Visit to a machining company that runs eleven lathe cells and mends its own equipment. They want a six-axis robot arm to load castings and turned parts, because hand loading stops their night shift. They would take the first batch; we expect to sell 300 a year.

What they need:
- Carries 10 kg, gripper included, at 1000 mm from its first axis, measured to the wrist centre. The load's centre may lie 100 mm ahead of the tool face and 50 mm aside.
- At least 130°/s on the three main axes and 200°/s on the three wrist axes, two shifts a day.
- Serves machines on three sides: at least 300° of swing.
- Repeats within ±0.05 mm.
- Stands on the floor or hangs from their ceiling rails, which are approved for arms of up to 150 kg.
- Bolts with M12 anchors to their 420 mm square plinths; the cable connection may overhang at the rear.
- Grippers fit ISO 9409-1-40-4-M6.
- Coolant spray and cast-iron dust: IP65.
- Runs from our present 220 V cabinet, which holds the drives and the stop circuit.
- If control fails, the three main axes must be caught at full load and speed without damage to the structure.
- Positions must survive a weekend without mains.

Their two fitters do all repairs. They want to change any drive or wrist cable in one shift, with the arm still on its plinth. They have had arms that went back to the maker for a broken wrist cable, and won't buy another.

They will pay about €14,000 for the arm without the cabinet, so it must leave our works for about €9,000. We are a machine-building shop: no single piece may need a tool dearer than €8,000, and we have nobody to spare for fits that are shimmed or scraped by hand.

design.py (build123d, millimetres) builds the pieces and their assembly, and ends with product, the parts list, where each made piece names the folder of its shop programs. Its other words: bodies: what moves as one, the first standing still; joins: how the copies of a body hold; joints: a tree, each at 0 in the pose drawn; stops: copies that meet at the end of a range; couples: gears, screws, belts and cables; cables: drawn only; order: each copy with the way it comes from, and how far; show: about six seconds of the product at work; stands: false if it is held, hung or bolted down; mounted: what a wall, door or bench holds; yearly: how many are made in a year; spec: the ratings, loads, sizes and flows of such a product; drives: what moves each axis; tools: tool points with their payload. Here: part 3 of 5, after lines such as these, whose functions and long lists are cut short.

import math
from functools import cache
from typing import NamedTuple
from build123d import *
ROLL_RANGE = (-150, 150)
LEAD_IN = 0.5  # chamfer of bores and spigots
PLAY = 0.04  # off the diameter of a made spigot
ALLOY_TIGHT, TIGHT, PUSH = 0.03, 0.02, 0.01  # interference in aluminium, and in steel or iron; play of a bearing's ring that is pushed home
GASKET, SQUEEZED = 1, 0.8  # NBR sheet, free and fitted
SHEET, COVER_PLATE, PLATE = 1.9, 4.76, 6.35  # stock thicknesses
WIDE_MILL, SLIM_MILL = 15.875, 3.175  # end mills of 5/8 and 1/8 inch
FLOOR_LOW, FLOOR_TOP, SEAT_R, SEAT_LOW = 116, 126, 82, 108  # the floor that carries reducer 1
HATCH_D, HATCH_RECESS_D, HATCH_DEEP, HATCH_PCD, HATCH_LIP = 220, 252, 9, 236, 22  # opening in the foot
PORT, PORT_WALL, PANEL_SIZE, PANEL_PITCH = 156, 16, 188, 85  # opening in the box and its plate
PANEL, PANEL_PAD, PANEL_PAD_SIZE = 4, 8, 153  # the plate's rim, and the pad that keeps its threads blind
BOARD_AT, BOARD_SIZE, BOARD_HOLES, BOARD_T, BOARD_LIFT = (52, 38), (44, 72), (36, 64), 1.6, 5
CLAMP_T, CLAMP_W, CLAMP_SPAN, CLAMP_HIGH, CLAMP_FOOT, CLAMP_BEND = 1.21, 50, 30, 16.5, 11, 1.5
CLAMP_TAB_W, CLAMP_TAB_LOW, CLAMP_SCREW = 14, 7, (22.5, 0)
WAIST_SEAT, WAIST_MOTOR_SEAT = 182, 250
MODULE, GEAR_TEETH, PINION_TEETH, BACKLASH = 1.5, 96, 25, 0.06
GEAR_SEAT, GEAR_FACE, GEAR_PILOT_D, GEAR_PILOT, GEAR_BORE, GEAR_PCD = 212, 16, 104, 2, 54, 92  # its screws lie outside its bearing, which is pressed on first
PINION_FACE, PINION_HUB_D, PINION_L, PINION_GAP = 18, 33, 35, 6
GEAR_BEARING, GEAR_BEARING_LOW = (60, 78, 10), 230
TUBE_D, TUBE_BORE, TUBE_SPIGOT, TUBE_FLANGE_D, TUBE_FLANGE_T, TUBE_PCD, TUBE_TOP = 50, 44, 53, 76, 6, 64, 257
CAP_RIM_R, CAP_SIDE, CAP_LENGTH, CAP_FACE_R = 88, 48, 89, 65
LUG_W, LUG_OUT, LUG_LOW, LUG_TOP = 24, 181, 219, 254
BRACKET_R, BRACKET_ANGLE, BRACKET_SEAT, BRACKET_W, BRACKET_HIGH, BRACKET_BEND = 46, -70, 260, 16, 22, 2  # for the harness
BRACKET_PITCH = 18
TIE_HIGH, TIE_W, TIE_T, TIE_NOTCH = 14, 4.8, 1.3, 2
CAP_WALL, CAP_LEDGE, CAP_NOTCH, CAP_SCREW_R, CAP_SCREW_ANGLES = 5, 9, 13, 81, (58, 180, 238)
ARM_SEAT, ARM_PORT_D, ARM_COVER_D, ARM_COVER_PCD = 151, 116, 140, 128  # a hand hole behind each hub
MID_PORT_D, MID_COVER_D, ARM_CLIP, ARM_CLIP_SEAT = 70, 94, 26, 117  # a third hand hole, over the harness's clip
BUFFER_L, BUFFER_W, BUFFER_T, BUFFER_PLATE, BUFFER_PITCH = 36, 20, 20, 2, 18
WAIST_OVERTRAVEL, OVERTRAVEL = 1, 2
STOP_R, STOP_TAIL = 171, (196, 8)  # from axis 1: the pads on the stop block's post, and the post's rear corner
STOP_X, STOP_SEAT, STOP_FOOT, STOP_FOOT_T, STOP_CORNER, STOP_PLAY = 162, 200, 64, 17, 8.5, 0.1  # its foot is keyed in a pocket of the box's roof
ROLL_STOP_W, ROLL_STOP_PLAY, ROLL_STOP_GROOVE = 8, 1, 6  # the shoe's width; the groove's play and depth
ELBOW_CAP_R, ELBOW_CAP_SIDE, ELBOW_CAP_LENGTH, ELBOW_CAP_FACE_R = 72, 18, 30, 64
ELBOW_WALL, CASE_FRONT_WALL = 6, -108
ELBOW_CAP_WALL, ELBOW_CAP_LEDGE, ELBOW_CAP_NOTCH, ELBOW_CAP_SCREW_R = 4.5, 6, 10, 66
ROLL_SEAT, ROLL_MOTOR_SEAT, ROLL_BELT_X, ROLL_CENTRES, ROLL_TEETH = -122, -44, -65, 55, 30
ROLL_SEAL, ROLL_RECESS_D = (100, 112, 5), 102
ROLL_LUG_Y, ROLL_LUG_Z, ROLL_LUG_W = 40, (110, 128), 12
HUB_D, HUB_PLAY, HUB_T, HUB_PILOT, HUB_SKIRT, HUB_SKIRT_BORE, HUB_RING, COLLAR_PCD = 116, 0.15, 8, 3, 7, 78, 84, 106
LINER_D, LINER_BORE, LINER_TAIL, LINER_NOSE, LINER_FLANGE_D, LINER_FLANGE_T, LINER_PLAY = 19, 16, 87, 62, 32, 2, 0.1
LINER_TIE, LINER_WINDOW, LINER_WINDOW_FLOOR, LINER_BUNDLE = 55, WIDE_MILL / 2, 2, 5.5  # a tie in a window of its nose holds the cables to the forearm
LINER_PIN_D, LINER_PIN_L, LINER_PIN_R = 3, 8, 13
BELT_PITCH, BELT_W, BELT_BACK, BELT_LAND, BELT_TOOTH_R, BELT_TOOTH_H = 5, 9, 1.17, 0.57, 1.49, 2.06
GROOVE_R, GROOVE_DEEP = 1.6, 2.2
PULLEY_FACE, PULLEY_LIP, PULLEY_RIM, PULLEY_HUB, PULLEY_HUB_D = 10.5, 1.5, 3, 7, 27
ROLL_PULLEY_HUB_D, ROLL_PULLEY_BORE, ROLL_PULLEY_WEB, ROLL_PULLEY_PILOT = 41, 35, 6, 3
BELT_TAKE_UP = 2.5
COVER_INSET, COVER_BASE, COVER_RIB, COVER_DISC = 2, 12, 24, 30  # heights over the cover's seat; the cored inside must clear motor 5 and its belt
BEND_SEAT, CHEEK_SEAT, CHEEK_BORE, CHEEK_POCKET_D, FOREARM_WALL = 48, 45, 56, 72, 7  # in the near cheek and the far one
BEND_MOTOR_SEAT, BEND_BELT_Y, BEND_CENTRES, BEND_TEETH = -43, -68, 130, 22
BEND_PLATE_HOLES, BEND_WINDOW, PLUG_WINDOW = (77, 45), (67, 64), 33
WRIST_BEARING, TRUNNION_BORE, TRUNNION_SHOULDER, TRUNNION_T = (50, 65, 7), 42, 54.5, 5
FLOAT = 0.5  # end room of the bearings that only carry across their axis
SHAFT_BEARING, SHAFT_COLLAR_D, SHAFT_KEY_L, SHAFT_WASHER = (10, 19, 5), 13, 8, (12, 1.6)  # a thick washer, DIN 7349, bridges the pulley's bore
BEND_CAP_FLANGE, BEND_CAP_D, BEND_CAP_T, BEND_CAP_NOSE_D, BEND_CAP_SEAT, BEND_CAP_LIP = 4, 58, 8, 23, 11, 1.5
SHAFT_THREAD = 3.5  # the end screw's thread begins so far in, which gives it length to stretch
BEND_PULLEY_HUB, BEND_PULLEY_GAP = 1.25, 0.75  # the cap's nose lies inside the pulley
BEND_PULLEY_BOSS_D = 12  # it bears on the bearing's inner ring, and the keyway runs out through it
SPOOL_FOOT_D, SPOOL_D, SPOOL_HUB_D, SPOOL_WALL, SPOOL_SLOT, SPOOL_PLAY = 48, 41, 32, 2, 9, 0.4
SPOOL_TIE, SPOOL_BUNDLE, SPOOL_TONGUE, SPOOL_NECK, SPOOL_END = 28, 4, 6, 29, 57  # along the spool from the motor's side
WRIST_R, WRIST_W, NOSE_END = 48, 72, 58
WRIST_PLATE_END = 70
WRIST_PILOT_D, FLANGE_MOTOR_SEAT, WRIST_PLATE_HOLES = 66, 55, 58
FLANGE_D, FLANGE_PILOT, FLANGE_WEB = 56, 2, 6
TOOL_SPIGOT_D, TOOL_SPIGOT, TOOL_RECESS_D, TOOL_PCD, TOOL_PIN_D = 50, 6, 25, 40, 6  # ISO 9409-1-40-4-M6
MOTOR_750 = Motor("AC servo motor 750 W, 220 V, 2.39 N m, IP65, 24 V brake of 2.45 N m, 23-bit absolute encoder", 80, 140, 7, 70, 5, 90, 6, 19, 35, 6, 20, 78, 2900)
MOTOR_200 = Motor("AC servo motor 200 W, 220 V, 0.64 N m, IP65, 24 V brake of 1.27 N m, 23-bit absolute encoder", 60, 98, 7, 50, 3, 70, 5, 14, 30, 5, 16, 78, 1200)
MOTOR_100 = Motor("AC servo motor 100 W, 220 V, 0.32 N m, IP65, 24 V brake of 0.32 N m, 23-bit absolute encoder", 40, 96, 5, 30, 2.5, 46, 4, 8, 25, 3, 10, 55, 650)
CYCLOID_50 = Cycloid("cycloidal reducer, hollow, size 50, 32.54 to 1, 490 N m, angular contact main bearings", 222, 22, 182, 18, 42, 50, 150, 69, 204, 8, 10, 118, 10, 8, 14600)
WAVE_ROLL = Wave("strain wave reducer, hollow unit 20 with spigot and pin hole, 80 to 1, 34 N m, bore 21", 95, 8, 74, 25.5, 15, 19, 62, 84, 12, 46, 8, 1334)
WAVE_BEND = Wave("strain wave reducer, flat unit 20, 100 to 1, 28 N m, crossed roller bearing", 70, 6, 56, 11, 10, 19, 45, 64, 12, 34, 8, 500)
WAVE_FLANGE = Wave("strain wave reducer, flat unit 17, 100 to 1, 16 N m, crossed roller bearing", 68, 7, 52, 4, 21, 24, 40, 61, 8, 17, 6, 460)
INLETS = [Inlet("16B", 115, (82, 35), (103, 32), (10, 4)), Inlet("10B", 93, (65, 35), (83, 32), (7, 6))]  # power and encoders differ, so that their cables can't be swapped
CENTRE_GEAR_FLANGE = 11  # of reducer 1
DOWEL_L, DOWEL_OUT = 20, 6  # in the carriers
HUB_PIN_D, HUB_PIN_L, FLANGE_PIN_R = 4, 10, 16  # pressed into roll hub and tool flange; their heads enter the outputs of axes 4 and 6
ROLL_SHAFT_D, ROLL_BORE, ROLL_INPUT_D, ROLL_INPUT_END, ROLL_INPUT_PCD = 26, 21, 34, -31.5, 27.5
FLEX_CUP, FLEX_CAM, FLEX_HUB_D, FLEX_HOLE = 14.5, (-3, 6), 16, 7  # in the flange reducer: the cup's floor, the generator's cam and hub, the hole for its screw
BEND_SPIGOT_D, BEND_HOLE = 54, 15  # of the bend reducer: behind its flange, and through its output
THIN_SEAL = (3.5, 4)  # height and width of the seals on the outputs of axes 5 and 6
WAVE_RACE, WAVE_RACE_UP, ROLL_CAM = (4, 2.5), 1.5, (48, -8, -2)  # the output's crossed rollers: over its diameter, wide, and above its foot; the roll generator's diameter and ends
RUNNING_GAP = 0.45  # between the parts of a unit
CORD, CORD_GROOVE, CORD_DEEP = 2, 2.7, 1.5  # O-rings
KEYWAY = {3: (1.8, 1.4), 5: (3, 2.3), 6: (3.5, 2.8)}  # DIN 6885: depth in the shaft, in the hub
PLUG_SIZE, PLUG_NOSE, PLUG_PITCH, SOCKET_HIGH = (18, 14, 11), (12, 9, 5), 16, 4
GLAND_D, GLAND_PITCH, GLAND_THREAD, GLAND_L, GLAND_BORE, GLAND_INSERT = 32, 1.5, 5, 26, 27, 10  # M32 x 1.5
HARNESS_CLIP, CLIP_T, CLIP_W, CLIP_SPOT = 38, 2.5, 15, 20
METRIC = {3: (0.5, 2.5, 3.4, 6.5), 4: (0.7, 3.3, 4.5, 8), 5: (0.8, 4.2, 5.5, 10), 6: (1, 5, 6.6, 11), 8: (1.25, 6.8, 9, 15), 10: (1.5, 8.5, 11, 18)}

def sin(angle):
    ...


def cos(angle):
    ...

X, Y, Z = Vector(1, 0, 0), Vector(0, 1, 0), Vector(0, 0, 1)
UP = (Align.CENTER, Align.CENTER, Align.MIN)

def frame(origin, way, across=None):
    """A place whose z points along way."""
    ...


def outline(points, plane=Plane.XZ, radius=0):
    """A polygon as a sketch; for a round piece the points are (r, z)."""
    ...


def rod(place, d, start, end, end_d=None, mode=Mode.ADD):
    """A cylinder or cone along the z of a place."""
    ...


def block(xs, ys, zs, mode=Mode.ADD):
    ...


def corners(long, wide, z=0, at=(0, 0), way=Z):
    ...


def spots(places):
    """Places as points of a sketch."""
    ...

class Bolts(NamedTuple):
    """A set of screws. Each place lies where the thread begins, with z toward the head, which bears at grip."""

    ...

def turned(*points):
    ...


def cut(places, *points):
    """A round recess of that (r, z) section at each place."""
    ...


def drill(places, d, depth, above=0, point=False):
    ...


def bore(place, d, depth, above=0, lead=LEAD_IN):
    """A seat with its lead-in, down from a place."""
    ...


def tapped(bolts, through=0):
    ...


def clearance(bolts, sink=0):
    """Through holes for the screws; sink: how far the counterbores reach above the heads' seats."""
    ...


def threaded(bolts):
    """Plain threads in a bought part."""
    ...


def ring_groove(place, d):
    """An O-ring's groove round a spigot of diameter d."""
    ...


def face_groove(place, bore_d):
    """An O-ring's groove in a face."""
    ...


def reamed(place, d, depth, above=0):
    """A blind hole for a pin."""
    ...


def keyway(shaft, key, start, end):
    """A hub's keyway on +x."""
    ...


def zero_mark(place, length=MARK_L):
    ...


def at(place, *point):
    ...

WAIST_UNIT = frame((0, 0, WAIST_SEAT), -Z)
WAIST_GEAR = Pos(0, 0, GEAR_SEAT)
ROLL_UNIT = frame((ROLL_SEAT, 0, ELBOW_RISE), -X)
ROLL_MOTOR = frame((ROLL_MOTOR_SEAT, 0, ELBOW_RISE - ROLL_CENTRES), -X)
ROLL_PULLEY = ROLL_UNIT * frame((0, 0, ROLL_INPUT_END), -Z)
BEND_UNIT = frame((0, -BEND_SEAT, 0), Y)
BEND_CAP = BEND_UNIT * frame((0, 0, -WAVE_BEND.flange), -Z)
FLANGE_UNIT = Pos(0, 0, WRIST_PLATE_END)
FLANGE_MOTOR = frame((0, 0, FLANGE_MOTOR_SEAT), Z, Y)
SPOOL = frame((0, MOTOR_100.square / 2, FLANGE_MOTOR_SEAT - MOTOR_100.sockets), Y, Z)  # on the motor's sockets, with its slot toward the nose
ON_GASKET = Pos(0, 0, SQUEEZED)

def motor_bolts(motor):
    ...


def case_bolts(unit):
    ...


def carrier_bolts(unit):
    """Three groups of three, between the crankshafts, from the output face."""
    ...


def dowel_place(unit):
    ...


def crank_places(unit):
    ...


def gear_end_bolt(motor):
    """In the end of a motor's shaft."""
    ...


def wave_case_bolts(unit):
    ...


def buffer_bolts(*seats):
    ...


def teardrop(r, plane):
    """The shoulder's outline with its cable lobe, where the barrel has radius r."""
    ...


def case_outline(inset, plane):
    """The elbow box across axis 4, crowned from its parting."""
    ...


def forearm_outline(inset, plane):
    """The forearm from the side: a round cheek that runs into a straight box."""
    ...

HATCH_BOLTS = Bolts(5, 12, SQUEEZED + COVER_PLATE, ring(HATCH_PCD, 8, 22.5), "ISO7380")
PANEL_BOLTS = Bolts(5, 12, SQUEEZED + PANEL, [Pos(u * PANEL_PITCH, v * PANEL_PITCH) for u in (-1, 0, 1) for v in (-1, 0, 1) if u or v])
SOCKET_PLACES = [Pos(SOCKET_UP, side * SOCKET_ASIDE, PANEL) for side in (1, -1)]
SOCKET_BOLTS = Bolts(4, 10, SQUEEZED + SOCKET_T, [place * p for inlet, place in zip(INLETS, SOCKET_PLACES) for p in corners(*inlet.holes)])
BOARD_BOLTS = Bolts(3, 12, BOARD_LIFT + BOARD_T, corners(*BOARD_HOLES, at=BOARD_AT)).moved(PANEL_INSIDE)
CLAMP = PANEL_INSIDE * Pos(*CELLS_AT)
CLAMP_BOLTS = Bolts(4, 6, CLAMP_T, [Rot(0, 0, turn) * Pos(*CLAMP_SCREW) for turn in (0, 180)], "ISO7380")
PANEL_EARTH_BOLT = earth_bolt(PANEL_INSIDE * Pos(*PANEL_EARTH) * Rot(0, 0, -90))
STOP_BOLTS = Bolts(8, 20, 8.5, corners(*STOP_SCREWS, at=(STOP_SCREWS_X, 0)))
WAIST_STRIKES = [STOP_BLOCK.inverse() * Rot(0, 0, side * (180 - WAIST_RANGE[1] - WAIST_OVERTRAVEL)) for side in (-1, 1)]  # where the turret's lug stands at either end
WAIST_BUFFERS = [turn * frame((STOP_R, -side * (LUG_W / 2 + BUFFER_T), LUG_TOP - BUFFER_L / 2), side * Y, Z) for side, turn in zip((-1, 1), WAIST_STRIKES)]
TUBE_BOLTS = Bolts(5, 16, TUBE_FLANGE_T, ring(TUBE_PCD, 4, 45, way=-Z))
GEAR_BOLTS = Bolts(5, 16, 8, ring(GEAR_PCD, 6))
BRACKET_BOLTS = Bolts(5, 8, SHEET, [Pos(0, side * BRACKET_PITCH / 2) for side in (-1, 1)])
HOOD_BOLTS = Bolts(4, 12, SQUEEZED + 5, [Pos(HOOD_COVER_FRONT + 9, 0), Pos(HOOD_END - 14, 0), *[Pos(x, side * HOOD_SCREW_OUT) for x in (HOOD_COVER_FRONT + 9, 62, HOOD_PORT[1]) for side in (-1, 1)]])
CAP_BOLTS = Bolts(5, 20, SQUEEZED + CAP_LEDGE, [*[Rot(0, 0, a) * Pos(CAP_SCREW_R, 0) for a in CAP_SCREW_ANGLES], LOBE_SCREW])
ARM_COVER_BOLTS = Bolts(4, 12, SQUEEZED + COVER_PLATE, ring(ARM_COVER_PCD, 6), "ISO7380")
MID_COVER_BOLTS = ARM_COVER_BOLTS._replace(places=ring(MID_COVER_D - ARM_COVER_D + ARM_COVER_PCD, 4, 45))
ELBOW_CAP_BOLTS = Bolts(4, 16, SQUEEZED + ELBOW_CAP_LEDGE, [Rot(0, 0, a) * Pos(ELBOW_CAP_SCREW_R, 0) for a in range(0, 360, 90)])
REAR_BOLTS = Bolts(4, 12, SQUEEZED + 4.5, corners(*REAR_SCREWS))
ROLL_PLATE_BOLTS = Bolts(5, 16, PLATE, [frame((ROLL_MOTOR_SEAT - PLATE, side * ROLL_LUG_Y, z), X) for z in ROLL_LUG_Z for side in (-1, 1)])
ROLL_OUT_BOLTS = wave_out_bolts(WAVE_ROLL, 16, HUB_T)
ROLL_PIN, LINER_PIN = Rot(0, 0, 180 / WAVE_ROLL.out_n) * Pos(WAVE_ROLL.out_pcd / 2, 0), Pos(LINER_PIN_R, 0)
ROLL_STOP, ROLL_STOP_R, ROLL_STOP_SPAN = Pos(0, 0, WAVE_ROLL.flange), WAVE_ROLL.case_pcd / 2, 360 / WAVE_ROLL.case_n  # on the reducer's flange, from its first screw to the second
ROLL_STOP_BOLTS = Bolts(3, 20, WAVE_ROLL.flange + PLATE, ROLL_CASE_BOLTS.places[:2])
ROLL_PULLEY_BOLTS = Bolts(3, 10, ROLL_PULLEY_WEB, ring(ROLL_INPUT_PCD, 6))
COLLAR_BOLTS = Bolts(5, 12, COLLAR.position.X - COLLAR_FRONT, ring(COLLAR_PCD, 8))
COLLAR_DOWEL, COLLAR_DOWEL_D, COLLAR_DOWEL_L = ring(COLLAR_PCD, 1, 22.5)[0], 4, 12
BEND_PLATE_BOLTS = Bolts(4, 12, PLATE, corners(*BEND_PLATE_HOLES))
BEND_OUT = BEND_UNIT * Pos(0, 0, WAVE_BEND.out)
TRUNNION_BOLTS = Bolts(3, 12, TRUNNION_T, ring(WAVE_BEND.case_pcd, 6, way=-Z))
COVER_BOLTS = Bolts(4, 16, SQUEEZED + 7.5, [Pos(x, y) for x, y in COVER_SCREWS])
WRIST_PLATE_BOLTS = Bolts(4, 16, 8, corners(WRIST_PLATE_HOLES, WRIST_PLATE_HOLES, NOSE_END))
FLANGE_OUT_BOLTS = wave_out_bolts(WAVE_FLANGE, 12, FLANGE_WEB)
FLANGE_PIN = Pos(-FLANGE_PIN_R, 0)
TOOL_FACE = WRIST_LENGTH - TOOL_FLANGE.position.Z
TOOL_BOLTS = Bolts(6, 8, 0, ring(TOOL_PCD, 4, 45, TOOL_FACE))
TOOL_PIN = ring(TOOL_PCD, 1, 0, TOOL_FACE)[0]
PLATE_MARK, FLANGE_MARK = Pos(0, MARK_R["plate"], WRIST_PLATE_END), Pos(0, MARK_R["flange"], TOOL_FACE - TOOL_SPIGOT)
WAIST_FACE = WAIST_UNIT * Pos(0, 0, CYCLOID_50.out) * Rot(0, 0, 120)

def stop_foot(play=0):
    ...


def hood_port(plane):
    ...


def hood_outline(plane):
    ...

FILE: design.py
# ---- Turned pieces. Their sections run (r, z) along the outside and back along the inside.
def waist_tube_section(grind=0):
    top, spigot, groove = TUBE_TOP - SEAT_LOW, (TUBE_SPIGOT - PLAY) / 2, WAIST_FACE.position.Z - SEAT_LOW
    flange, r, hole = TUBE_FLANGE_D / 2, TUBE_D / 2 + grind, TUBE_BORE / 2
    outside = [(r - 1, top), (r, top - 3), (r, groove + 2), (spigot, groove - 2), (spigot, 0), (flange, 0), (flange, -TUBE_FLANGE_T)]
    return outside, [(hole + 1, top), (hole, top - 1), (hole, 2 - TUBE_FLANGE_T), (hole + 2, -TUBE_FLANGE_T)]


TUBE_RING = Pos(0, 0, 12)


def make_waist_tube():
    outside, inside = waist_tube_section()
    with BuildPart() as tube:
        revolve(outline(outside + inside[::-1]), Axis.Z)
        ring_groove(TUBE_RING, TUBE_SPIGOT)
        clearance(TUBE_BOLTS)
    return tube.part


def gear_outline(teeth, plane):
    """Involute teeth of 20 degrees, one of them on +x."""
    pitch = MODULE * teeth / 2
    base, tip, root = pitch * cos(20), pitch + MODULE, pitch - 1.25 * MODULE
    involute = lambda r: math.degrees(math.sqrt(max(r * r / base**2 - 1, 0)) - math.acos(min(base / r, 1)))
    half = lambda r: 90 / teeth - math.degrees(BACKLASH / 2 / pitch) + involute(pitch) - involute(r)
    low = max(base, pitch - 0.9 * MODULE)
    at = lambda r, angle: (r * cos(angle), r * sin(angle))
    foot = half(low) + math.degrees(0.25 * MODULE / root)
    with BuildSketch(plane) as sketch:
        with BuildLine():
            for k in range(teeth):
                mid = 360 * k / teeth
                for side in (-1, 1):
                    ThreePointArc(*[at(r, mid + side * half(r)) for r in (low, (low + tip) / 2, tip)])
                    Line(at(low, mid + side * half(low)), at(root, mid + side * foot))
                Line(at(tip, mid - half(tip)), at(tip, mid + half(tip)))
                Line(at(root, mid + foot), at(root, mid + 360 / teeth - foot))
        make_face()
    return sketch.sketch


def tip_r(teeth):
    return MODULE * (teeth + 2) / 2


def waist_gear_section(grind=0):
    journal, top, seat = (GEAR_BEARING[0] + TIGHT) / 2 + grind, GEAR_BEARING_LOW + GEAR_BEARING[2] - GEAR_SEAT, GEAR_BEARING_LOW - GEAR_SEAT
    face, shoulder, pilot = GEAR_FACE - GEAR_PILOT, GEAR_BEARING[0] / 2 + 2.5, GEAR_PILOT_D / 2 - grind
    outside = [(journal - LEAD_IN, top), (journal, top - LEAD_IN), (journal, seat), (shoulder, seat), (shoulder, face), (tip_r(GEAR_TEETH), face), (tip_r(GEAR_TEETH), -GEAR_PILOT)]
    return outside, [(GEAR_BORE / 2, top), (GEAR_BORE / 2, 0), (pilot, 0), (pilot, LEAD_IN - GEAR_PILOT), (pilot + LEAD_IN, -GEAR_PILOT)]


def make_waist_gear():
    outside, inside = waist_gear_section()
    with BuildPart() as gear:
        revolve(outline(outside + inside[::-1]), Axis.Z)
        extrude(gear_outline(GEAR_TEETH, Plane.XY.offset(-GEAR_PILOT)), 2 * GEAR_FACE, mode=Mode.INTERSECT)
        clearance(GEAR_BOLTS, GEAR_FACE)
    return gear.part


def set_screw_place(shaft, z):
    """On the shaft, a quarter turn from the key."""
    return frame((0, shaft / 2, z), Y)


PINION_SET_SCREW = Bolts(5, 6, 0, [set_screw_place(MOTOR_750.shaft, (PINION_L - PINION_FACE) / 2)])
PULLEY_SET_SCREW = Bolts(4, 6, 0, [set_screw_place(MOTOR_200.shaft, PULLEY_HUB / 2)])


def pinion_section(grind=0):
    hub, hole, tip = PINION_HUB_D / 2, MOTOR_750.shaft / 2 - grind, tip_r(PINION_TEETH)
    outside = [(tip, PINION_L), (tip, PINION_L - PINION_FACE), (hub, PINION_L - PINION_FACE), (hub, LEAD_IN), (hub - LEAD_IN, 0)]
    return outside, [(hole, PINION_L), (hole, LEAD_IN), (hole + LEAD_IN, 0)]


def make_waist_pinion():
    outside, inside = pinion_section()
    with BuildPart() as pinion:
        revolve(outline(outside + inside[::-1]), Axis.Z)
        extrude(gear_outline(PINION_TEETH, Plane.XY), PINION_L, mode=Mode.INTERSECT)
        keyway(MOTOR_750.shaft, MOTOR_750.key, 0, PINION_L)
        drill(PINION_SET_SCREW.places, PINION_SET_SCREW.size, 2, PINION_HUB_D)
    return pinion.part


def roll_hub_section():
    rim, track, pilot = (HUB_D - HUB_PLAY) / 2, ROLL_SEAL[0] / 2, WAVE_ROLL.hub / 2
    pocket, deep, seat = LINER_FLANGE_D / 2 + 0.2, LINER_FLANGE_T + LINER_PLAY, (LINER_D + LINER_PLAY) / 2
    outside = [(track - 0.6, -HUB_SKIRT), (track, 1.2 - HUB_SKIRT), (track, 0), (rim, 0), (rim, HUB_T - LEAD_IN), (rim - LEAD_IN, HUB_T)]
    skirt = [(HUB_SKIRT_BORE / 2, -HUB_SKIRT), (HUB_SKIRT_BORE / 2, -HUB_PILOT), (pilot + 0.3, -HUB_PILOT), (pilot, 0.3 - HUB_PILOT), (pilot, 0)]
    return outside, skirt + [(pocket, 0), (pocket, deep), (seat, deep), (seat, HUB_T)]


def roll_stop_arc(past, wide, plane=Plane.XY):
    """A slot along the reducer's screws; it runs so many degrees past the stop's two."""
    with BuildSketch(plane) as slot:
        SlotArc(Edge.make_circle(ROLL_STOP_R, start_angle=0, end_angle=ROLL_STOP_SPAN + 2 * past).rotate(Axis.Z, -past), wide)
    return slot.sketch


ROLL_GROOVE_PAST = ROLL_RANGE[1] + OVERTRAVEL - math.degrees(ROLL_STOP_PLAY / 2 / ROLL_STOP_R)


def make_roll_hub():
    outside, inside = roll_hub_section()
    with BuildPart() as hub:
        revolve(outline(outside + inside[::-1]), Axis.Z)
        face_groove(Pos(0, 0, HUB_T), HUB_RING)
        extrude(roll_stop_arc(ROLL_GROOVE_PAST, ROLL_STOP_W + ROLL_STOP_PLAY, Plane.XY.offset(-HUB_SKIRT)), ROLL_STOP_GROOVE, dir=Z, mode=Mode.SUBTRACT)
        clearance(ROLL_OUT_BOLTS)
        tapped(COLLAR_BOLTS.moved(Pos(0, 0, HUB_T)), through=HUB_T)
        drill([Pos(0, 0, HUB_T) * COLLAR_DOWEL], COLLAR_DOWEL_D - TIGHT, HUB_T)
        drill([Pos(0, 0, HUB_T) * ROLL_PIN], HUB_PIN_D - TIGHT, HUB_T)
        drill([Pos(0, 0, HUB_T) * LINER_PIN], LINER_PIN_D - TIGHT, HUB_T)
    return hub.part


def roll_liner_section():
    """Its flange is shut in between the hub and the reducer's output, and a pin makes it turn with them."""
    r, flange, hole, top, end = LINER_D / 2, LINER_FLANGE_D / 2, LINER_BORE / 2, LINER_NOSE, -LINER_TAIL
    outside = [(r - 0.3, top), (r, top - 1), (r, LINER_FLANGE_T), (flange, LINER_FLANGE_T), (flange, 0), (r, 0), (r, end)]
    return outside, [(hole + 0.6, top), (hole, top - 0.6), (hole, end + 0.8), (hole + 0.8, end)]


LINER_NOTCH = (SLIM_MILL, LINER_PIN_R - LINER_PIN_D / 2 - 0.3)  # for the pin: width and floor


def make_roll_liner():
    (outside, inside), (notch, floor) = roll_liner_section(), LINER_NOTCH
    with BuildPart() as liner:
        revolve(outline(outside + inside[::-1]), Axis.Z)
        block((LINER_WINDOW_FLOOR, LINER_D), (-LINER_D, LINER_D), (LINER_TIE - LINER_WINDOW / 2, LINER_TIE + LINER_WINDOW / 2), Mode.SUBTRACT)
        block((floor, LINER_FLANGE_D), (-notch / 2, notch / 2), (0, LINER_FLANGE_T), Mode.SUBTRACT)
    return liner.part


def pitch_r(teeth):
    return teeth * BELT_PITCH / 2 / math.pi


def groove_centre(teeth):
    return pitch_r(teeth) - BELT_LAND - GROOVE_DEEP + GROOVE_R


def pulley_outside(teeth, hub_d, start, lip):
    """A hub, one flange and the toothed face; the flanges of a pair stand on opposite sides of their belt."""
    r, end = pitch_r(teeth) - BELT_LAND, lip + PULLEY_LIP + PULLEY_FACE
    return [(r, end), (r, lip + PULLEY_LIP), (r + PULLEY_RIM, lip + PULLEY_LIP), (r + PULLEY_RIM, lip), (hub_d / 2, lip), (hub_d / 2, start)]


def pulley_grooves(teeth, floor):
    with BuildSketch(Plane.XY.offset(floor)) as grooves:
        with PolarLocations(groove_centre(teeth) + PULLEY_RIM, teeth, start_angle=90):
            SlotCenterToCenter(2 * PULLEY_RIM, 2 * GROOVE_R)
    extrude(grooves.sketch, PULLEY_FACE, mode=Mode.SUBTRACT)


def keyed_pulley_section(teeth):
    outside, hole = pulley_outside(teeth, PULLEY_HUB_D, 0, PULLEY_HUB), MOTOR_200.shaft / 2
    return outside, [(hole + 0.3, outside[0][1]), (hole, outside[0][1] - 0.3), (hole, 0.3), (hole + 0.3, 0)]


def keyed_pulley(teeth):
    outside, inside = keyed_pulley_section(teeth)
    with BuildPart() as pulley:
        revolve(outline(outside + inside[::-1]), Axis.Z)
        pulley_grooves(teeth, PULLEY_HUB + PULLEY_LIP)
        keyway(MOTOR_200.shaft, MOTOR_200.key, 0, outside[0][1])
        drill(PULLEY_SET_SCREW.places, PULLEY_SET_SCREW.size, 2, PULLEY_HUB_D)
    return pulley.part


def make_bend_motor_pulley():
    return keyed_pulley(BEND_TEETH)


def make_roll_motor_pulley():
    return keyed_pulley(ROLL_TEETH)


BELT_ON_PULLEY = PULLEY_HUB + PULLEY_LIP + PULLEY_FACE / 2
ROLL_PULLEY_LIP = ROLL_BELT_X - ROLL_PULLEY.position.X - PULLEY_FACE / 2 - PULLEY_LIP


def roll_pulley_section():
    outside, pilot = pulley_outside(ROLL_TEETH, ROLL_PULLEY_HUB_D, -ROLL_PULLEY_PILOT, ROLL_PULLEY_LIP), ROLL_INPUT_D / 2
    room, hole = ROLL_PULLEY_BORE / 2, ROLL_BORE / 2
    return outside, [(room, outside[0][1]), (room, ROLL_PULLEY_WEB), (hole, ROLL_PULLEY_WEB), (hole, 0), (pilot, 0), (pilot, LEAD_IN - ROLL_PULLEY_PILOT), (pilot + LEAD_IN, -ROLL_PULLEY_PILOT)]


def make_roll_pulley():
    outside, inside = roll_pulley_section()
    with BuildPart() as pulley:
        revolve(outline(outside + inside[::-1]), Axis.Z)
        pulley_grooves(ROLL_TEETH, ROLL_PULLEY_LIP + PULLEY_LIP)
        clearance(ROLL_PULLEY_BOLTS)
    return pulley.part

# The shaft of axis 5, its pulley and its wave generator share one frame. One screw clamps pulley, outer bearing and generator to the shaft's collar.
BEND_PULLEY = frame((0, BEND_BELT_Y - PULLEY_FACE / 2 - PULLEY_LIP - BEND_PULLEY_HUB, 0), Y)
SHAFT_UNIT, SHAFT_OUT = (place.position.Y - BEND_PULLEY.position.Y for place in (BEND_UNIT, BEND_OUT))  # the reducer's seat and output face
SHAFT_SEAT = SHAFT_UNIT - WAVE_BEND.flange - BEND_CAP_SEAT  # where the pulley ends and the outer bearing begins
SHAFT_COLLAR, SHAFT_SHORT = SHAFT_UNIT + 0.5, 0.3
SHAFT_BOLT = Bolts(4, 12, SHAFT_THREAD + SHAFT_WASHER[1], [frame((0, 0, SHAFT_THREAD), -Z)], "ISO7380")
SHAFT_KEY = MOTOR_100.key
SHAFT_KEYS = [frame((SHAFT_BEARING[0] / 2 - KEYWAY[SHAFT_KEY][0], 0, z), X, Z) for z in (SHAFT_SEAT / 2 + 0.5, (SHAFT_SEAT + SHAFT_BEARING[2] + SHAFT_COLLAR) / 2)]
BEND_CUP = (BEND_PULLEY_BOSS_D / 2, BEND_CAP_NOSE_D / 2 + BEND_PULLEY_GAP, SHAFT_SEAT - BEND_CAP_LIP - 1)  # the pulley's groove for the cap's nose: radii and floor


def bend_pulley_section():
    outside, hole = pulley_outside(BEND_TEETH, PULLEY_HUB_D, 0, BEND_PULLEY_HUB), SHAFT_BEARING[0] / 2
    return outside, [(hole, outside[0][1]), (hole, 0.3), (hole + 0.3, 0)]


def make_bend_pulley():
    (outside, inside), (boss, rim, floor) = bend_pulley_section(), BEND_CUP
    with BuildPart() as pulley:
        revolve(outline(outside + inside[::-1]), Axis.Z)
        pulley_grooves(BEND_TEETH, BEND_PULLEY_HUB + PULLEY_LIP)
        cut([Pos()], (0, SHAFT_SEAT), (boss, SHAFT_SEAT), (boss, floor), (rim, floor), (rim, outside[0][1]), (0, outside[0][1]))
        keyway(SHAFT_BEARING[0], SHAFT_KEY, 0, SHAFT_SEAT)
    return pulley.part


def bend_shaft_section():
    push, tight, collar, end = (SHAFT_BEARING[0] - PUSH) / 2, (SHAFT_BEARING[0] + PUSH) / 2, SHAFT_COLLAR_D / 2, SHAFT_OUT + SHAFT_BEARING[2]
    return [(push - 0.3, SHAFT_SHORT), (push, SHAFT_SHORT + 0.3), (push, SHAFT_COLLAR), (collar, SHAFT_COLLAR), (collar, SHAFT_OUT), (tight, SHAFT_OUT), (tight, end - 0.3), (tight - 0.3, end)]


def make_bend_shaft():
    section = bend_shaft_section()
    with BuildPart() as shaft:
        revolve(outline([(0, section[0][1]), *section, (0, section[-1][1])]), Axis.Z)
        with Locations(*SHAFT_KEYS):
            add(make_key(SHAFT_KEY, SHAFT_KEY_L), mode=Mode.SUBTRACT)
        clearance(SHAFT_BOLT)
        tapped(SHAFT_BOLT)
    return shaft.part


def bearing_cap_section():
    """It is centred on the reducer's back; the outer bearing is pressed in against its lip."""
    nose, body, flange, pilot, seat = BEND_CAP_NOSE_D / 2, BEND_CAP_D / 2, WAVE_BEND.od / 2, BEND_SPIGOT_D / 2, (SHAFT_BEARING[1] - TIGHT) / 2
    end, floor = BEND_CAP_SEAT + BEND_CAP_LIP, WAVE_BEND.back - WAVE_BEND.flange + 0.3
    outside = [(nose, end), (nose, BEND_CAP_T), (body, BEND_CAP_T), (body, BEND_CAP_FLANGE), (flange, BEND_CAP_FLANGE), (flange, 0)]
    return outside, [(seat - 1, end), (seat - 1, BEND_CAP_SEAT), (seat, BEND_CAP_SEAT), (seat, floor + LEAD_IN), (seat + LEAD_IN, floor), (pilot, floor), (pilot, LEAD_IN), (pilot + LEAD_IN, 0)]


BEND_CAP_BOLTS = wave_case_bolts(WAVE_BEND).moved(BEND_UNIT).seen_from(BEND_CAP)


def make_bearing_cap():
    outside, inside = bearing_cap_section()
    with BuildPart() as cap:
        revolve(outline(outside + inside[::-1]), Axis.Z)
        clearance(BEND_CAP_BOLTS)
    return cap.part


def trunnion_section():
    """The reducer's bearing holds the wrist along axis 5; this one floats on its journal."""
    journal, spigot, hole, flange = (WRIST_BEARING[0] - PUSH) / 2, (CHEEK_BORE - PLAY) / 2, TRUNNION_BORE / 2, WAVE_BEND.od / 2
    seat = CHEEK_SEAT - WRIST_W / 2 - FLOAT
    end = seat + FLOAT + WRIST_BEARING[2]
    outside = [(journal - LEAD_IN, end), (journal, end - LEAD_IN), (journal, seat), (TRUNNION_SHOULDER / 2, seat), (TRUNNION_SHOULDER / 2, seat - 1), (spigot - LEAD_IN, seat - 2), (spigot, seat - 2 - LEAD_IN), (spigot, 0), (flange, 0), (flange, -TRUNNION_T)]
    return outside, [(hole + 1, end), (hole, end - 1), (hole, 3 - TRUNNION_T), (hole + 3, -TRUNNION_T)]


def make_trunnion():
    outside, inside = trunnion_section()
    with BuildPart() as trunnion:
        revolve(outline(outside + inside[::-1]), Axis.Z)
        clearance(TRUNNION_BOLTS)
    return trunnion.part


def tool_flange_section():
    r, spigot, recess, pilot, step = FLANGE_D / 2, TOOL_SPIGOT_D / 2, TOOL_RECESS_D / 2, WAVE_FLANGE.hub / 2, TOOL_FACE - TOOL_SPIGOT
    outside = [(spigot - LEAD_IN, TOOL_FACE), (spigot, TOOL_FACE - LEAD_IN), (spigot, step), (r - LEAD_IN, step), (r, step - LEAD_IN), (r, -FLANGE_PILOT)]
    front = [(recess + LEAD_IN, TOOL_FACE), (recess, TOOL_FACE - LEAD_IN), (recess, FLANGE_WEB), (0, FLANGE_WEB)]
    return outside, front + [(0, 0), (pilot, 0), (pilot, LEAD_IN - FLANGE_PILOT), (pilot + LEAD_IN, -FLANGE_PILOT)]


def make_tool_flange():
    outside, inside = tool_flange_section()
    with BuildPart() as flange:
        revolve(outline(outside + inside[::-1]), Axis.Z)
        clearance(FLANGE_OUT_BOLTS)
        tapped(TOOL_BOLTS)
        reamed(TOOL_PIN, TOOL_PIN_D, TOOL_PIN_D + 2)
        reamed(FLANGE_PIN * Rot(180, 0, 0), HUB_PIN_D - TIGHT, HUB_PIN_L / 2 + 0.5)
        zero_mark(FLANGE_MARK, TOOL_FACE)
    return flange.part


# ---- Milled pieces
STOP_HIGH = LUG_TOP - STOP_SEAT


def stop_post():
    """A wedge, whose flanks stand square to the lug's way."""
    flank = [at(WAIST_STRIKES[1], STOP_R + end * (BUFFER_W / 2 + 1.5), -LUG_W / 2 - BUFFER_T, 0) for end in (-1, 1)]
    half = [(p.X, p.Y) for p in flank] + [(STOP_TAIL[0] - STOP_X, STOP_TAIL[1])]
    return outline(half + [(x, -y) for x, y in half[::-1]], Plane.XY, 1)


def make_stop_block():
    with BuildPart() as stop:
        extrude(stop_foot(), STOP_FOOT_T)
        extrude(stop_post(), STOP_HIGH, dir=Z)
        clearance(STOP_BOLTS, STOP_FOOT_T)
        tapped(buffer_bolts(*WAIST_BUFFERS))
    return stop.part


def panel_outline():
    with BuildSketch() as sketch:
        RectangleRounded(PANEL_SIZE, PANEL_SIZE, PANEL_SIZE / 2 - PANEL_PITCH)
    return sketch.sketch


PANEL_THREADS = {"board": BOARD_BOLTS, "cell clamp": CLAMP_BOLTS.moved(CLAMP), "earth": PANEL_EARTH_BOLT}


def make_connector_plate():
    with BuildPart() as plate:
        extrude(panel_outline(), PANEL)
        with BuildSketch():
            RectangleRounded(PANEL_PAD_SIZE, PANEL_PAD_SIZE, 8)
        extrude(amount=-PANEL_PAD)
        with BuildSketch(Plane.XY.offset(PANEL)):
            for inlet, spot in zip(INLETS, spots(SOCKET_PLACES)):
                with Locations(spot):
                    RectangleRounded(*inlet.cut, 4)
        extrude(amount=-PANEL - PANEL_PAD, mode=Mode.SUBTRACT)
        clearance(PANEL_BOLTS.seen_from(ON_GASKET))
        for bolts in (SOCKET_BOLTS, *PANEL_THREADS.values()):
            tapped(bolts)
    return plate.part


def wrist_plate_outline(plane):
    with BuildSketch(plane) as sketch:
        RectangleRounded(WRIST_W, WRIST_W, (WRIST_W - WRIST_PLATE_HOLES) / 2)
    return sketch.sketch


def make_wrist_plate():
    with BuildPart() as plate:
        extrude(wrist_plate_outline(Plane.XY.offset(NOSE_END)), WRIST_PLATE_END - NOSE_END)
        rod(Pos(), WRIST_PILOT_D - PLAY, FLANGE_MOTOR_SEAT, NOSE_END)
        bore(FLANGE_UNIT, WAVE_FLANGE.body, WAVE_FLANGE.back + 0.3)
        bore(frame((0, 0, FLANGE_MOTOR_SEAT), -Z), MOTOR_100.pilot, WRIST_PLATE_END - FLANGE_MOTOR_SEAT)
        tapped(motor_bolts(MOTOR_100).moved(FLANGE_MOTOR), through=WRIST_PLATE_END - FLANGE_MOTOR_SEAT)
        tapped(wave_case_bolts(WAVE_FLANGE).moved(FLANGE_UNIT))
        clearance(WRIST_PLATE_BOLTS, WRIST_PLATE_END - NOSE_END)
        zero_mark(PLATE_MARK)
    return plate.part


# ---- Printed: the spool for motor 6's cables. Its foot is keyed on the motor's sockets and shut in by the trunnion; it keeps the plugs in and the cables off the steel.
def make_cable_spool():
    foot, tube, hub = SPOOL_FOOT_D / 2, SPOOL_D / 2, SPOOL_HUB_D / 2
    trunnion = WRIST_W / 2 - WRIST_BEARING[2] - SPOOL.position.Y - SPOOL_PLAY
    plugs, tongue = SOCKET_HIGH + PLUG_SIZE[2] + SPOOL_PLAY, -SPOOL_BUNDLE - SPOOL_WALL
    outside = [(foot, 0), (foot, trunnion), (tube, trunnion), (tube, SPOOL_NECK - 5), (hub, SPOOL_NECK), (hub, SPOOL_END)]
    inside = [(tube - SPOOL_WALL, SOCKET_HIGH), (tube - SPOOL_WALL, plugs), (hub - SPOOL_WALL, plugs), (hub - SPOOL_WALL, SPOOL_END)]
    with BuildPart() as spool:
        revolve(outline([(0, SOCKET_HIGH), (0, 0), *outside, *inside[::-1]]), Axis.Z)
        Box(PLUG_SIZE[0] + SPOOL_PLAY, 2 * PLUG_PITCH + SPOOL_PLAY, SOCKET_HIGH, align=UP, mode=Mode.SUBTRACT)
        block((0, foot), (-SPOOL_SLOT / 2, SPOOL_SLOT / 2), (0, SPOOL_END), Mode.SUBTRACT)
        fillet([e for e in edges().filter_by(Axis.Z) if e.center().Z > SPOOL_NECK and abs(abs(e.center().Y) - SPOOL_SLOT / 2) < 0.01], 0.8)
        with BuildSketch(Plane.YZ.offset(tongue)):  # a tongue for the tie, on a step
            with Locations((0, plugs)):
                Rectangle(SPOOL_TONGUE + 2 * TIE_NOTCH, SPOOL_TIE + TIE_W - plugs, align=(Align.CENTER, Align.MIN))
            with Locations(*[(side * (SPOOL_TONGUE / 2 + TIE_NOTCH), SPOOL_TIE) for side in (-1, 1)]):
                Rectangle(2 * TIE_NOTCH, TIE_W + 1, mode=Mode.SUBTRACT)
        extrude(amount=SPOOL_WALL)
        block((-hub, tongue), (-SPOOL_TONGUE / 2 - TIE_NOTCH, SPOOL_TONGUE / 2 + TIE_NOTCH), (plugs, plugs + 3 * SPOOL_WALL))
    return spool.part


# ---- Sheet pieces: each flat is what the laser cuts; tapped holes are drilled afterwards
def screw_holes(bolts):
    with Locations(*spots(bolts.places)):
        Circle(METRIC[bolts.size][2] / 2, mode=Mode.SUBTRACT)


def from_flat(flat, thickness, *threads):
    with BuildPart() as sheet:
        extrude(flat, thickness)
        for bolts in threads:
            tapped(bolts, through=thickness)
    return sheet.part


def base_plate_flat(hole=0):
    with BuildSketch() as flat:
        Circle(HATCH_RECESS_D / 2 - 1)
        if hole:
            Circle(hole / 2, mode=Mode.SUBTRACT)
        screw_holes(HATCH_BOLTS)
    return flat.sketch


def make_base_plate():
    return from_flat(base_plate_flat(), COVER_PLATE)


def make_base_gasket():
    return from_flat(base_plate_flat(HATCH_D), GASKET)


def make_connector_gasket():
    with BuildSketch() as flat:
        add(panel_outline())
        RectangleRounded(PORT + 2, PORT + 2, 8, mode=Mode.SUBTRACT)
        screw_holes(PANEL_BOLTS)
    return from_flat(flat.sketch, GASKET)


BRACKET_FACE = HARNESS_CLIP / 2 - BRACKET_R  # against which the harness is tied


def bracket_foot():
    with BuildSketch() as foot:
        SlotCenterToCenter(BRACKET_PITCH, BRACKET_W, rotation=90)
    return foot.sketch


def make_harness_bracket():
    mid = SHEET / 2
    with BuildPart() as bracket:
        with BuildSketch(Plane.XZ):
            with BuildLine():
                FilletPolyline((BRACKET_W / 2, mid), (BRACKET_FACE + mid, mid), (BRACKET_FACE + mid, BRACKET_HIGH), radius=BRACKET_BEND + mid)
            trace(line_width=SHEET)
        extrude(amount=BRACKET_W / 2, both=True)
        extrude(bracket_foot(), SHEET)
        with Locations(*[(BRACKET_FACE, side * BRACKET_W / 2, TIE_HIGH) for side in (-1, 1)]):
            Box(3 * SHEET, 2 * TIE_NOTCH, TIE_W + 1, mode=Mode.SUBTRACT)
        clearance(BRACKET_BOLTS)
    return bracket.part


def make_cell_clamp():
    mid, side, end = CLAMP_T / 2, (CLAMP_SPAN + CLAMP_T) / 2, CLAMP_SPAN / 2 + CLAMP_T + CLAMP_FOOT
    with BuildPart() as clamp:
        with BuildSketch(Plane.XZ):
            with BuildLine():
                FilletPolyline((-end, mid), (-side, mid), (-side, CLAMP_HIGH + mid), (side, CLAMP_HIGH + mid), (side, mid), (end, mid), radius=CLAMP_BEND + mid)
            trace(line_width=CLAMP_T)
        extrude(amount=CLAMP_W / 2, both=True)
        tab = CLAMP_W / 2 + CLAMP_BEND + mid
        with BuildSketch(Plane.YZ):
            with BuildLine():
                FilletPolyline((-tab, CLAMP_TAB_LOW), (-tab, CLAMP_HIGH + mid), (tab, CLAMP_HIGH + mid), (tab, CLAMP_TAB_LOW), radius=CLAMP_BEND + mid)
            trace(line_width=CLAMP_T)
        extrude(amount=CLAMP_TAB_W / 2, both=True)
        clearance(CLAMP_BOLTS)
    return clamp.part


def arm_cover_flat(hole, d=ARM_COVER_D, bolts=ARM_COVER_BOLTS):
    with BuildSketch() as flat:
        Circle(d / 2)
        if hole:
            Circle(hole / 2, mode=Mode.SUBTRACT)
        screw_holes(bolts)
    return flat.sketch


def make_arm_cover():
    return from_flat(arm_cover_flat(GLAND_D), COVER_PLATE)


def make_arm_gasket():
    return from_flat(arm_cover_flat(ARM_PORT_D), GASKET)


def make_middle_cover():
    return from_flat(arm_cover_flat(0, MID_COVER_D, MID_COVER_BOLTS), COVER_PLATE)


def make_middle_gasket():
    return from_flat(arm_cover_flat(MID_PORT_D, MID_COVER_D, MID_COVER_BOLTS), GASKET)


def gasket(outside, inside, bolts):
    """A frame between two outlines, with an eye round each screw."""
    with BuildPart() as seal:
        with BuildSketch():
            add(outside)
            with BuildSketch(mode=Mode.SUBTRACT):
                add(inside)
                with Locations(*spots(bolts.places)):
                    Circle(METRIC[bolts.size][2] / 2 + 4, mode=Mode.SUBTRACT)
            screw_holes(bolts)
        extrude(amount=GASKET)
    return seal.part


def make_hood_gasket():
    return gasket(hood_outline(Plane.XY), hood_port(Plane.XY), HOOD_BOLTS)


def make_shoulder_gasket():
    return gasket(teardrop(CAP_RIM_R, Plane.XY), teardrop(CAP_RIM_R - CAP_WALL - 1, Plane.XY), CAP_BOLTS)


def make_elbow_gasket():
    return gasket(Circle(ELBOW_CAP_R), Circle(ELBOW_CAP_R - ELBOW_CAP_WALL - 1), ELBOW_CAP_BOLTS)


def make_rear_gasket():
    return gasket(case_outline(0.5, Plane.XY), case_outline(ELBOW_WALL, Plane.XY), REAR_BOLTS)


def make_side_gasket():
    return gasket(forearm_outline(COVER_INSET, Plane.XY), forearm_outline(COVER_INSET + 5, Plane.XY), COVER_BOLTS)


MOTOR_PLATE_THREADS = motor_bolts(MOTOR_200)
MOTOR_PLATE_HALF = MOTOR_200.square / 2 + 1


def roll_plate_flat():
    half, ear = MOTOR_PLATE_HALF, ROLL_LUG_Y + 7.5
    low, high = (z - ROLL_MOTOR.position.Z for z in ROLL_LUG_Z)
    side = [(-half, -half), (low - 10, -half), (low - 10, -ear), (high + 11, -ear)]
    with BuildSketch() as flat:
        add(outline(side + [(x, -y) for x, y in side[::-1]], Plane.XY, 3))
        Circle(MOTOR_200.pilot / 2 + 0.15, mode=Mode.SUBTRACT)
        with Locations((ROLL_CENTRES, 0)):
            Circle(LINER_D / 2 + BELT_TAKE_UP + 2, mode=Mode.SUBTRACT)
        with Locations(*[(x, y) for x in (low, high) for y in (-ROLL_LUG_Y, ROLL_LUG_Y)]):
            SlotCenterToCenter(2 * BELT_TAKE_UP, METRIC[ROLL_PLATE_BOLTS.size][2], mode=Mode.SUBTRACT)
    return flat.sketch


def make_roll_motor_plate():
    return from_flat(roll_plate_flat(), PLATE, MOTOR_PLATE_THREADS)


def make_roll_stop():
    with BuildPart() as stop:
        extrude(roll_stop_arc(0, ROLL_STOP_W), PLATE, dir=Z)
        clearance(ROLL_STOP_BOLTS.seen_from(ROLL_STOP))
    return stop.part


def bend_plate_flat():
    half, (long, wide) = MOTOR_PLATE_HALF, BEND_PLATE_HOLES
    end, ear, slot = long / 2 + 3.5, wide / 2 + 5.5, METRIC[BEND_PLATE_BOLTS.size][2] + 0.3
    side = [(-end, -ear), (-half - 2, -ear), (1 - half, -half), (half - 1, -half), (half + 2, -ear), (end, -ear)]
    with BuildSketch() as flat:
        add(outline(side + [(x, -y) for x, y in side[::-1]], Plane.XY))
        Circle(MOTOR_200.pilot / 2 + 0.15, mode=Mode.SUBTRACT)
        with Locations(*spots(corners(2 * end, wide))):  # open slots
            SlotCenterToCenter(2 * (end - long / 2 + BELT_TAKE_UP), slot, mode=Mode.SUBTRACT)
    return flat.sketch


def make_bend_motor_plate():
    return from_flat(bend_plate_flat(), PLATE, MOTOR_PLATE_THREADS)


def make_battery_board():
    with BuildPart() as board:
        with BuildSketch():
            Rectangle(*BOARD_SIZE)
            with GridLocations(*BOARD_HOLES, 2, 2):
                Circle(1.6, mode=Mode.SUBTRACT)
        extrude(amount=BOARD_T)
    return board.part


# ---- Bought: servo motors. The flange's face lies on z = 0, the shaft points up, the sockets to +x.
STATOR_SHARE, BRAKE_SHARE = 0.66, 0.83  # of a motor's length


def motor_body(motor, start, end):
    """A length of the square frame, fluted at its corners for the screws."""
    with BuildSketch(Plane.XY.offset(start)) as section:
        RectangleRounded(motor.square, motor.square, 0.1 * motor.square)
        with PolarLocations(motor.pcd / 2 + motor.screw, 4, start_angle=45):
            SlotCenterToCenter(2 * motor.screw, METRIC[motor.screw][3] + 0.5, mode=Mode.SUBTRACT)
    extrude(section.sketch, end - start)


def plug_nose(encoder):
    """Keyed by one cut corner, which differs between power and encoder."""
    with BuildSketch() as nose:
        Rectangle(*PLUG_NOSE[:2])
        chamfer(vertices().group_by(Axis.X)[encoder].sort_by(Axis.Y)[0], 3)
    return nose.sketch


def plug_places(motor):
    return [frame((motor.square / 2 + SOCKET_HIGH, side * PLUG_PITCH / 2, -motor.sockets), X, Z) for side in (1, -1)]


def sockets(motor):
    for encoder, place in enumerate(plug_places(motor)):
        extrude(place * plug_nose(encoder), -PLUG_NOSE[2], mode=Mode.SUBTRACT)


def motor_ring(motor):
    return Pos(0, 0, motor.pilot_l / 2)


@cache
def make_motor_stator(motor):
    end = -STATOR_SHARE * motor.length
    with BuildPart() as stator:
        with BuildSketch():
            RectangleRounded(motor.square, motor.square, 0.095 * motor.square)
        extrude(amount=-motor.flange)
        motor_body(motor, -motor.flange, end)
        rod(Pos(), motor.pilot - 0.02, 0, motor.pilot_l)
        if motor.pilot_l > CORD_GROOVE + 2:
            ring_groove(motor_ring(motor), motor.pilot)
        block((motor.square / 2, motor.square / 2 + SOCKET_HIGH), (-PLUG_PITCH, PLUG_PITCH), (-motor.sockets - PLUG_SIZE[0] / 2, max(PLUG_SIZE[0] / 2 - motor.sockets, end + 8)))
        sockets(motor)
        rod(Pos(), motor.shaft + 0.1, end, motor.pilot_l, mode=Mode.SUBTRACT)
        rod(Pos(), motor.square / 2 + 1, end, -2 * motor.flange, mode=Mode.SUBTRACT)
        clearance(motor_bolts(motor))
    return stator.part


def key_place(motor):
    return frame((motor.shaft / 2 - KEYWAY[motor.key][0], 0, motor.shaft_l - 2 - motor.key_l / 2), X, Z)


@cache
def make_key(size, length):
    with BuildPart() as key:
        with BuildSketch():
            SlotOverall(length, size)
        extrude(amount=size)
    return key.part


@cache
def make_motor_rotor(motor):
    with BuildPart() as rotor:
        rod(Pos(), motor.shaft - 0.02, -0.92 * motor.length, motor.shaft_l)
        chamfer(faces().sort_by(Axis.Z)[-1].edges(), LEAD_IN)
        rod(Pos(), motor.square / 2, 0.3 - STATOR_SHARE * motor.length, -2 * motor.flange - 0.3)  # magnets
        with Locations(key_place(motor)):
            add(make_key(motor.key, motor.key_l), mode=Mode.SUBTRACT)
        if motor is not MOTOR_200:
            threaded(gear_end_bolt(motor))
    return rotor.part


@cache
def make_motor_brake(motor):
    start, end = -STATOR_SHARE * motor.length, -BRAKE_SHARE * motor.length
    with BuildPart() as brake:
        motor_body(motor, start, end)
        sockets(motor)
        rod(Pos(), motor.shaft + 0.1, end, start, mode=Mode.SUBTRACT)
    return brake.part


@cache
def make_motor_encoder(motor):
    with BuildPart() as encoder:
        rod(Pos(), 0.8 * motor.square, -BRAKE_SHARE * motor.length, -motor.length)
        fillet(faces().sort_by(Axis.Z)[0].edges(), motor.square / 20)
        rod(Pos(), motor.shaft + 1, -0.92 * motor.length - 1, 0, mode=Mode.SUBTRACT)
    return encoder.part


@cache
def make_plug(encoder):
    with BuildPart() as plug:
        Box(*PLUG_SIZE, align=UP)
        fillet(edges().filter_by(Axis.X).group_by(Axis.Z)[-1], 2)
        extrude(plug_nose(encoder), -PLUG_NOSE[2])
    return plug.part


# ---- Bought: cycloidal reducers. The case's seat lies on z = 0, the output looks up.
OIL_SEAL_H, OIL_SEAL_W = 6, 7
CASE_RING = Pos(0, 0, -8)


def tube_shape(d, bore_d, start, end):
    return turned((bore_d / 2, start), (d / 2, start), (d / 2, end), (bore_d / 2, end))


def make_cycloid_case(unit):
    with BuildPart() as case:
        rod(Pos(), unit.spigot - 0.02, -unit.back, unit.nose)
        chamfer(edges().filter_by(GeomType.CIRCLE), 1)
        rod(Pos(), unit.od, 0, unit.flange)
        drill([Pos(0, 0, unit.nose)], unit.hub + 2 * RUNNING_GAP, unit.nose + unit.back)
        drill([Pos(0, 0, unit.nose)], unit.hub + 2 * OIL_SEAL_H, OIL_SEAL_W)
        drill([Pos(0, 0, unit.flange - 2)], unit.hub + 6 + 2 * RUNNING_GAP, unit.flange - 4)  # race of the main bearings
        ring_groove(CASE_RING, unit.spigot)
        clearance(case_bolts(unit))
    return case.part


def make_cycloid_carrier(unit):
    face = Pos(0, 0, unit.out)
    with BuildPart() as carrier:
        rod(Pos(), unit.hub - 0.02, 4 - unit.back, unit.out)
        chamfer(edges().filter_by(GeomType.CIRCLE), LEAD_IN)
        rod(Pos(), unit.hub + 6, 2 + RUNNING_GAP, unit.flange - 2 - RUNNING_GAP)
        if unit is CYCLOID_50:
            drill([face], GEAR_BORE, unit.out + unit.back)
            drill([Pos(0, 0, unit.flange / 2)], unit.bore, unit.out)
        else:
            drill([face], unit.bore, unit.out + unit.back)
        drill([face * p for p in crank_places(unit)], 14, unit.out + unit.back)
        face_groove(face, face_ring(unit))
        threaded(carrier_bolts(unit).moved(face))
        drill([face * dowel_place(unit)], unit.dowel, DOWEL_L - DOWEL_OUT)
    return carrier.part


def make_input_gear(unit, motor):
    """Sold with the reducer and bored for the motor; it lies in the motor's frame."""
    bolt = gear_end_bolt(motor)
    with BuildPart() as gear:
        rod(Pos(), unit.bore - 2 * RUNNING_GAP, motor.pilot_l + 3, motor.shaft_l + bolt.grip)
        drill(bolt.places, motor.shaft, motor.shaft_l)
        keyway(motor.shaft, motor.key, 0, motor.shaft_l)
        clearance(bolt)
    return gear.part


def make_centre_gear():
    unit, top = CYCLOID_50, WAIST_SEAT - GEAR_SEAT
    with BuildPart() as gear:
        add(tube_shape(unit.bore - 2 * RUNNING_GAP, GEAR_BORE, top, unit.flange / 2 - RUNNING_GAP))
        add(tube_shape(GEAR_PILOT_D - 0.02, GEAR_BORE, top, top + CENTRE_GEAR_FLANGE))
        threaded(CENTRE_GEAR_THREADS)
    return gear.part


CENTRE_GEAR_THREADS = GEAR_BOLTS.moved(WAIST_GEAR).seen_from(WAIST_UNIT)


# ---- Bought: strain wave reducers, in the same frame
def wave_parts(unit):
    """The diameter of the input, the height of the output's foot, and the hole through the output."""
    return {WAVE_ROLL: (ROLL_SHAFT_D, 2, ROLL_SHAFT_D + 2 * RUNNING_GAP), WAVE_BEND: (44, SHAFT_COLLAR - SHAFT_UNIT, BEND_HOLE), WAVE_FLANGE: (36, FLEX_CAM[1], FLEX_HOLE)}[unit]


def wave_seal(unit):
    return unit.hub, unit.hub + 2 * THIN_SEAL[0], THIN_SEAL[1]


def make_wave_housing(unit):
    (shaft, foot, _), low = wave_parts(unit), -unit.flange * (unit is WAVE_BEND)
    with BuildPart() as housing:
        rod(Pos(), unit.body - 0.02, 0, unit.nose)
        rod(Pos(), (BEND_SPIGOT_D if unit is WAVE_BEND else unit.body) - 0.02, -unit.back, 0)
        chamfer([face.edge() for face in faces().sort_by(Axis.Z)[:: len(faces()) - 1]], LEAD_IN)
        rod(Pos(), unit.od, low, low + unit.flange)
        drill([Pos(0, 0, foot)], unit.hub + 2 * RUNNING_GAP, 0, unit.out)
        drill([Pos(0, 0, foot)], shaft + 2 * RUNNING_GAP, foot + unit.back)
        drill([Pos(0, 0, foot + WAVE_RACE_UP)], unit.hub + WAVE_RACE[0] + 2 * RUNNING_GAP, RUNNING_GAP, WAVE_RACE[1] + RUNNING_GAP)
        if unit is WAVE_ROLL:
            drill([Pos(0, 0, ROLL_CAM[2])], ROLL_CAM[0] + 2 * RUNNING_GAP, ROLL_CAM[2] - ROLL_CAM[1] + RUNNING_GAP, RUNNING_GAP)
        else:
            drill([Pos(0, 0, unit.nose)], *wave_seal(unit)[1:])
        clearance(wave_case_bolts(unit))
    return housing.part


def make_wave_output(unit, bolts, pin=None):
    (_, foot, hole), face = wave_parts(unit), Pos(0, 0, unit.out)
    with BuildPart() as output:
        rod(Pos(), unit.hub - 0.02, foot + RUNNING_GAP, unit.out)
        chamfer(edges().filter_by(GeomType.CIRCLE), 0.3)
        rod(Pos(0, 0, foot + WAVE_RACE_UP), unit.hub + WAVE_RACE[0], 0, WAVE_RACE[1])
        threaded(bolts.moved(face))
        drill([face], hole, unit.out)
        if pin:
            drill([face * pin], HUB_PIN_D, HUB_PIN_L / 2 + 0.5)
        if unit is WAVE_FLANGE:
            drill([Pos(0, 0, FLEX_CUP)], wave_parts(unit)[0] - 1, FLEX_CUP)
    return output.part


ROLL_INPUT_THREADS = ROLL_PULLEY_BOLTS.moved(ROLL_PULLEY).seen_from(ROLL_UNIT)


def make_roll_input():
    with BuildPart() as shaft:
        add(tube_shape(ROLL_SHAFT_D, ROLL_BORE, ROLL_INPUT_END, WAVE_ROLL.nose))
        add(tube_shape(ROLL_CAM[0], ROLL_BORE, *ROLL_CAM[1:]))
        add(tube_shape(ROLL_INPUT_D - 0.02, ROLL_BORE, ROLL_INPUT_END, -WAVE_ROLL.back - RUNNING_GAP))
        threaded(ROLL_INPUT_THREADS)
    return shaft.part


def make_bend_generator():
    """It lies in the shaft's frame."""
    bore_d, start = SHAFT_BEARING[0], SHAFT_SEAT + SHAFT_BEARING[2]
    with BuildPart() as generator:
        add(tube_shape(wave_parts(WAVE_BEND)[0], bore_d, SHAFT_UNIT - WAVE_BEND.back + 1, SHAFT_COLLAR))
        add(tube_shape(SHAFT_COLLAR_D, bore_d, start, SHAFT_COLLAR))
        keyway(bore_d, SHAFT_KEY, start + 1.5, SHAFT_COLLAR)
    return generator.part


def make_flange_generator():
    """It lies in the motor's frame; an end screw holds it on the shaft's tip."""
    motor, seat, bolt = MOTOR_100, WRIST_PLATE_END - FLANGE_MOTOR_SEAT, gear_end_bolt(MOTOR_100)
    with BuildPart() as generator:
        rod(Pos(), wave_parts(WAVE_FLANGE)[0], seat + FLEX_CAM[0], seat + FLEX_CAM[1])
        rod(Pos(), FLEX_HUB_D, seat, motor.shaft_l + bolt.grip)
        drill(bolt.places, motor.shaft, motor.shaft_l)
        keyway(motor.shaft, motor.key, 0, motor.shaft_l)
        clearance(bolt)
    return generator.part


# ---- Bought: belts, bearings, seals
def make_belt(teeth, centres):
    """Round two equal pulleys, the first at the origin and the second on +x."""
    r = pitch_r(teeth)
    count = teeth + round(2 * centres / BELT_PITCH)

    def along(s):
        """The place s along the pitch line from the top of the first pulley, with y outward."""
        back = s >= centres + math.pi * r
        s -= back * (centres + math.pi * r)
        place = Pos(s, r) if s < centres else Pos(centres, 0) * Rot(0, 0, -math.degrees((s - centres) / r)) * Pos(0, r)
        return Pos(centres, 0) * Rot(0, 0, 180) * place if back else place

    with BuildPart() as belt:
        with BuildSketch(Plane.XY.offset(-BELT_W / 2)):
            with Locations((centres / 2, 0)):
                SlotCenterToCenter(centres, 2 * (r + BELT_BACK))
                SlotCenterToCenter(centres, 2 * (r - BELT_LAND), mode=Mode.SUBTRACT)
            with Locations(*[along(k * BELT_PITCH) * Pos(0, BELT_TOOTH_R - BELT_LAND - BELT_TOOTH_H) for k in range(count)]):
                Circle(BELT_TOOTH_R)
        extrude(amount=BELT_W)
    return belt.part

def make_bearing_ring(sizes, outer):
    bore_d, d, wide = sizes
    low, high = (bore_d + 0.34 * (d - bore_d), d) if outer else (bore_d, bore_d + 0.32 * (d - bore_d))
    with BuildPart() as race:
        add(tube_shape(high, low, 0, wide))
        chamfer(edges().filter_by(GeomType.CIRCLE), 0.3)
        if outer:  # with the balls; the shields stand back from both faces
            drill([Pos(0, 0, wide), frame((0, 0, 0), -Z)], d - 0.32 * (d - bore_d), 0.4)
        with Locations((0, 0, wide / 2)):  # the balls' track
            Torus((d + bore_d) / 4, 0.15 * (d - bore_d) - 0.03 * outer, mode=Mode.ADD if outer else Mode.SUBTRACT)
    return race.part


def make_shaft_seal(sizes):
    """The air side lies on z = 0."""
    r, h, w = sizes[0] / 2, (sizes[1] - sizes[0]) / 2, sizes[2]
    return turned(*[(r + a * h, b * w) for a, b in [(0.93, 0), (1, 0.1), (1, 1), (0.74, 1), (0.72, 0.3), (0.34, 0.3), (0.36, 0.9), (0.2, 0.92), (0, 0.66), (0.2, 0.26), (0.22, 0)]])


def oil_seal(unit):
    return unit.hub, unit.hub + 2 * OIL_SEAL_H, OIL_SEAL_W


def oil_seal_place(unit):
    return frame((0, 0, unit.nose), -Z)


@cache
def make_o_ring(bore_d):
    with BuildPart() as o_ring:
        Torus((bore_d + CORD) / 2, CORD / 2)
    return o_ring.part


def spigot_ring(d):
    return d - 2 * CORD_DEEP


def face_ring(unit):
    return unit.hub - 7 - CORD


def face_ring_place(unit):
    return Pos(0, 0, unit.out - CORD_DEEP / 2)


# ---- Bought: fasteners and fittings
def hex_socket(top, across, deep):
    with BuildSketch(Plane.XY.offset(top)) as hexagon:
        RegularPolygon(across / 2, 6, major_radius=False)
    extrude(hexagon.sketch, -deep, mode=Mode.SUBTRACT)
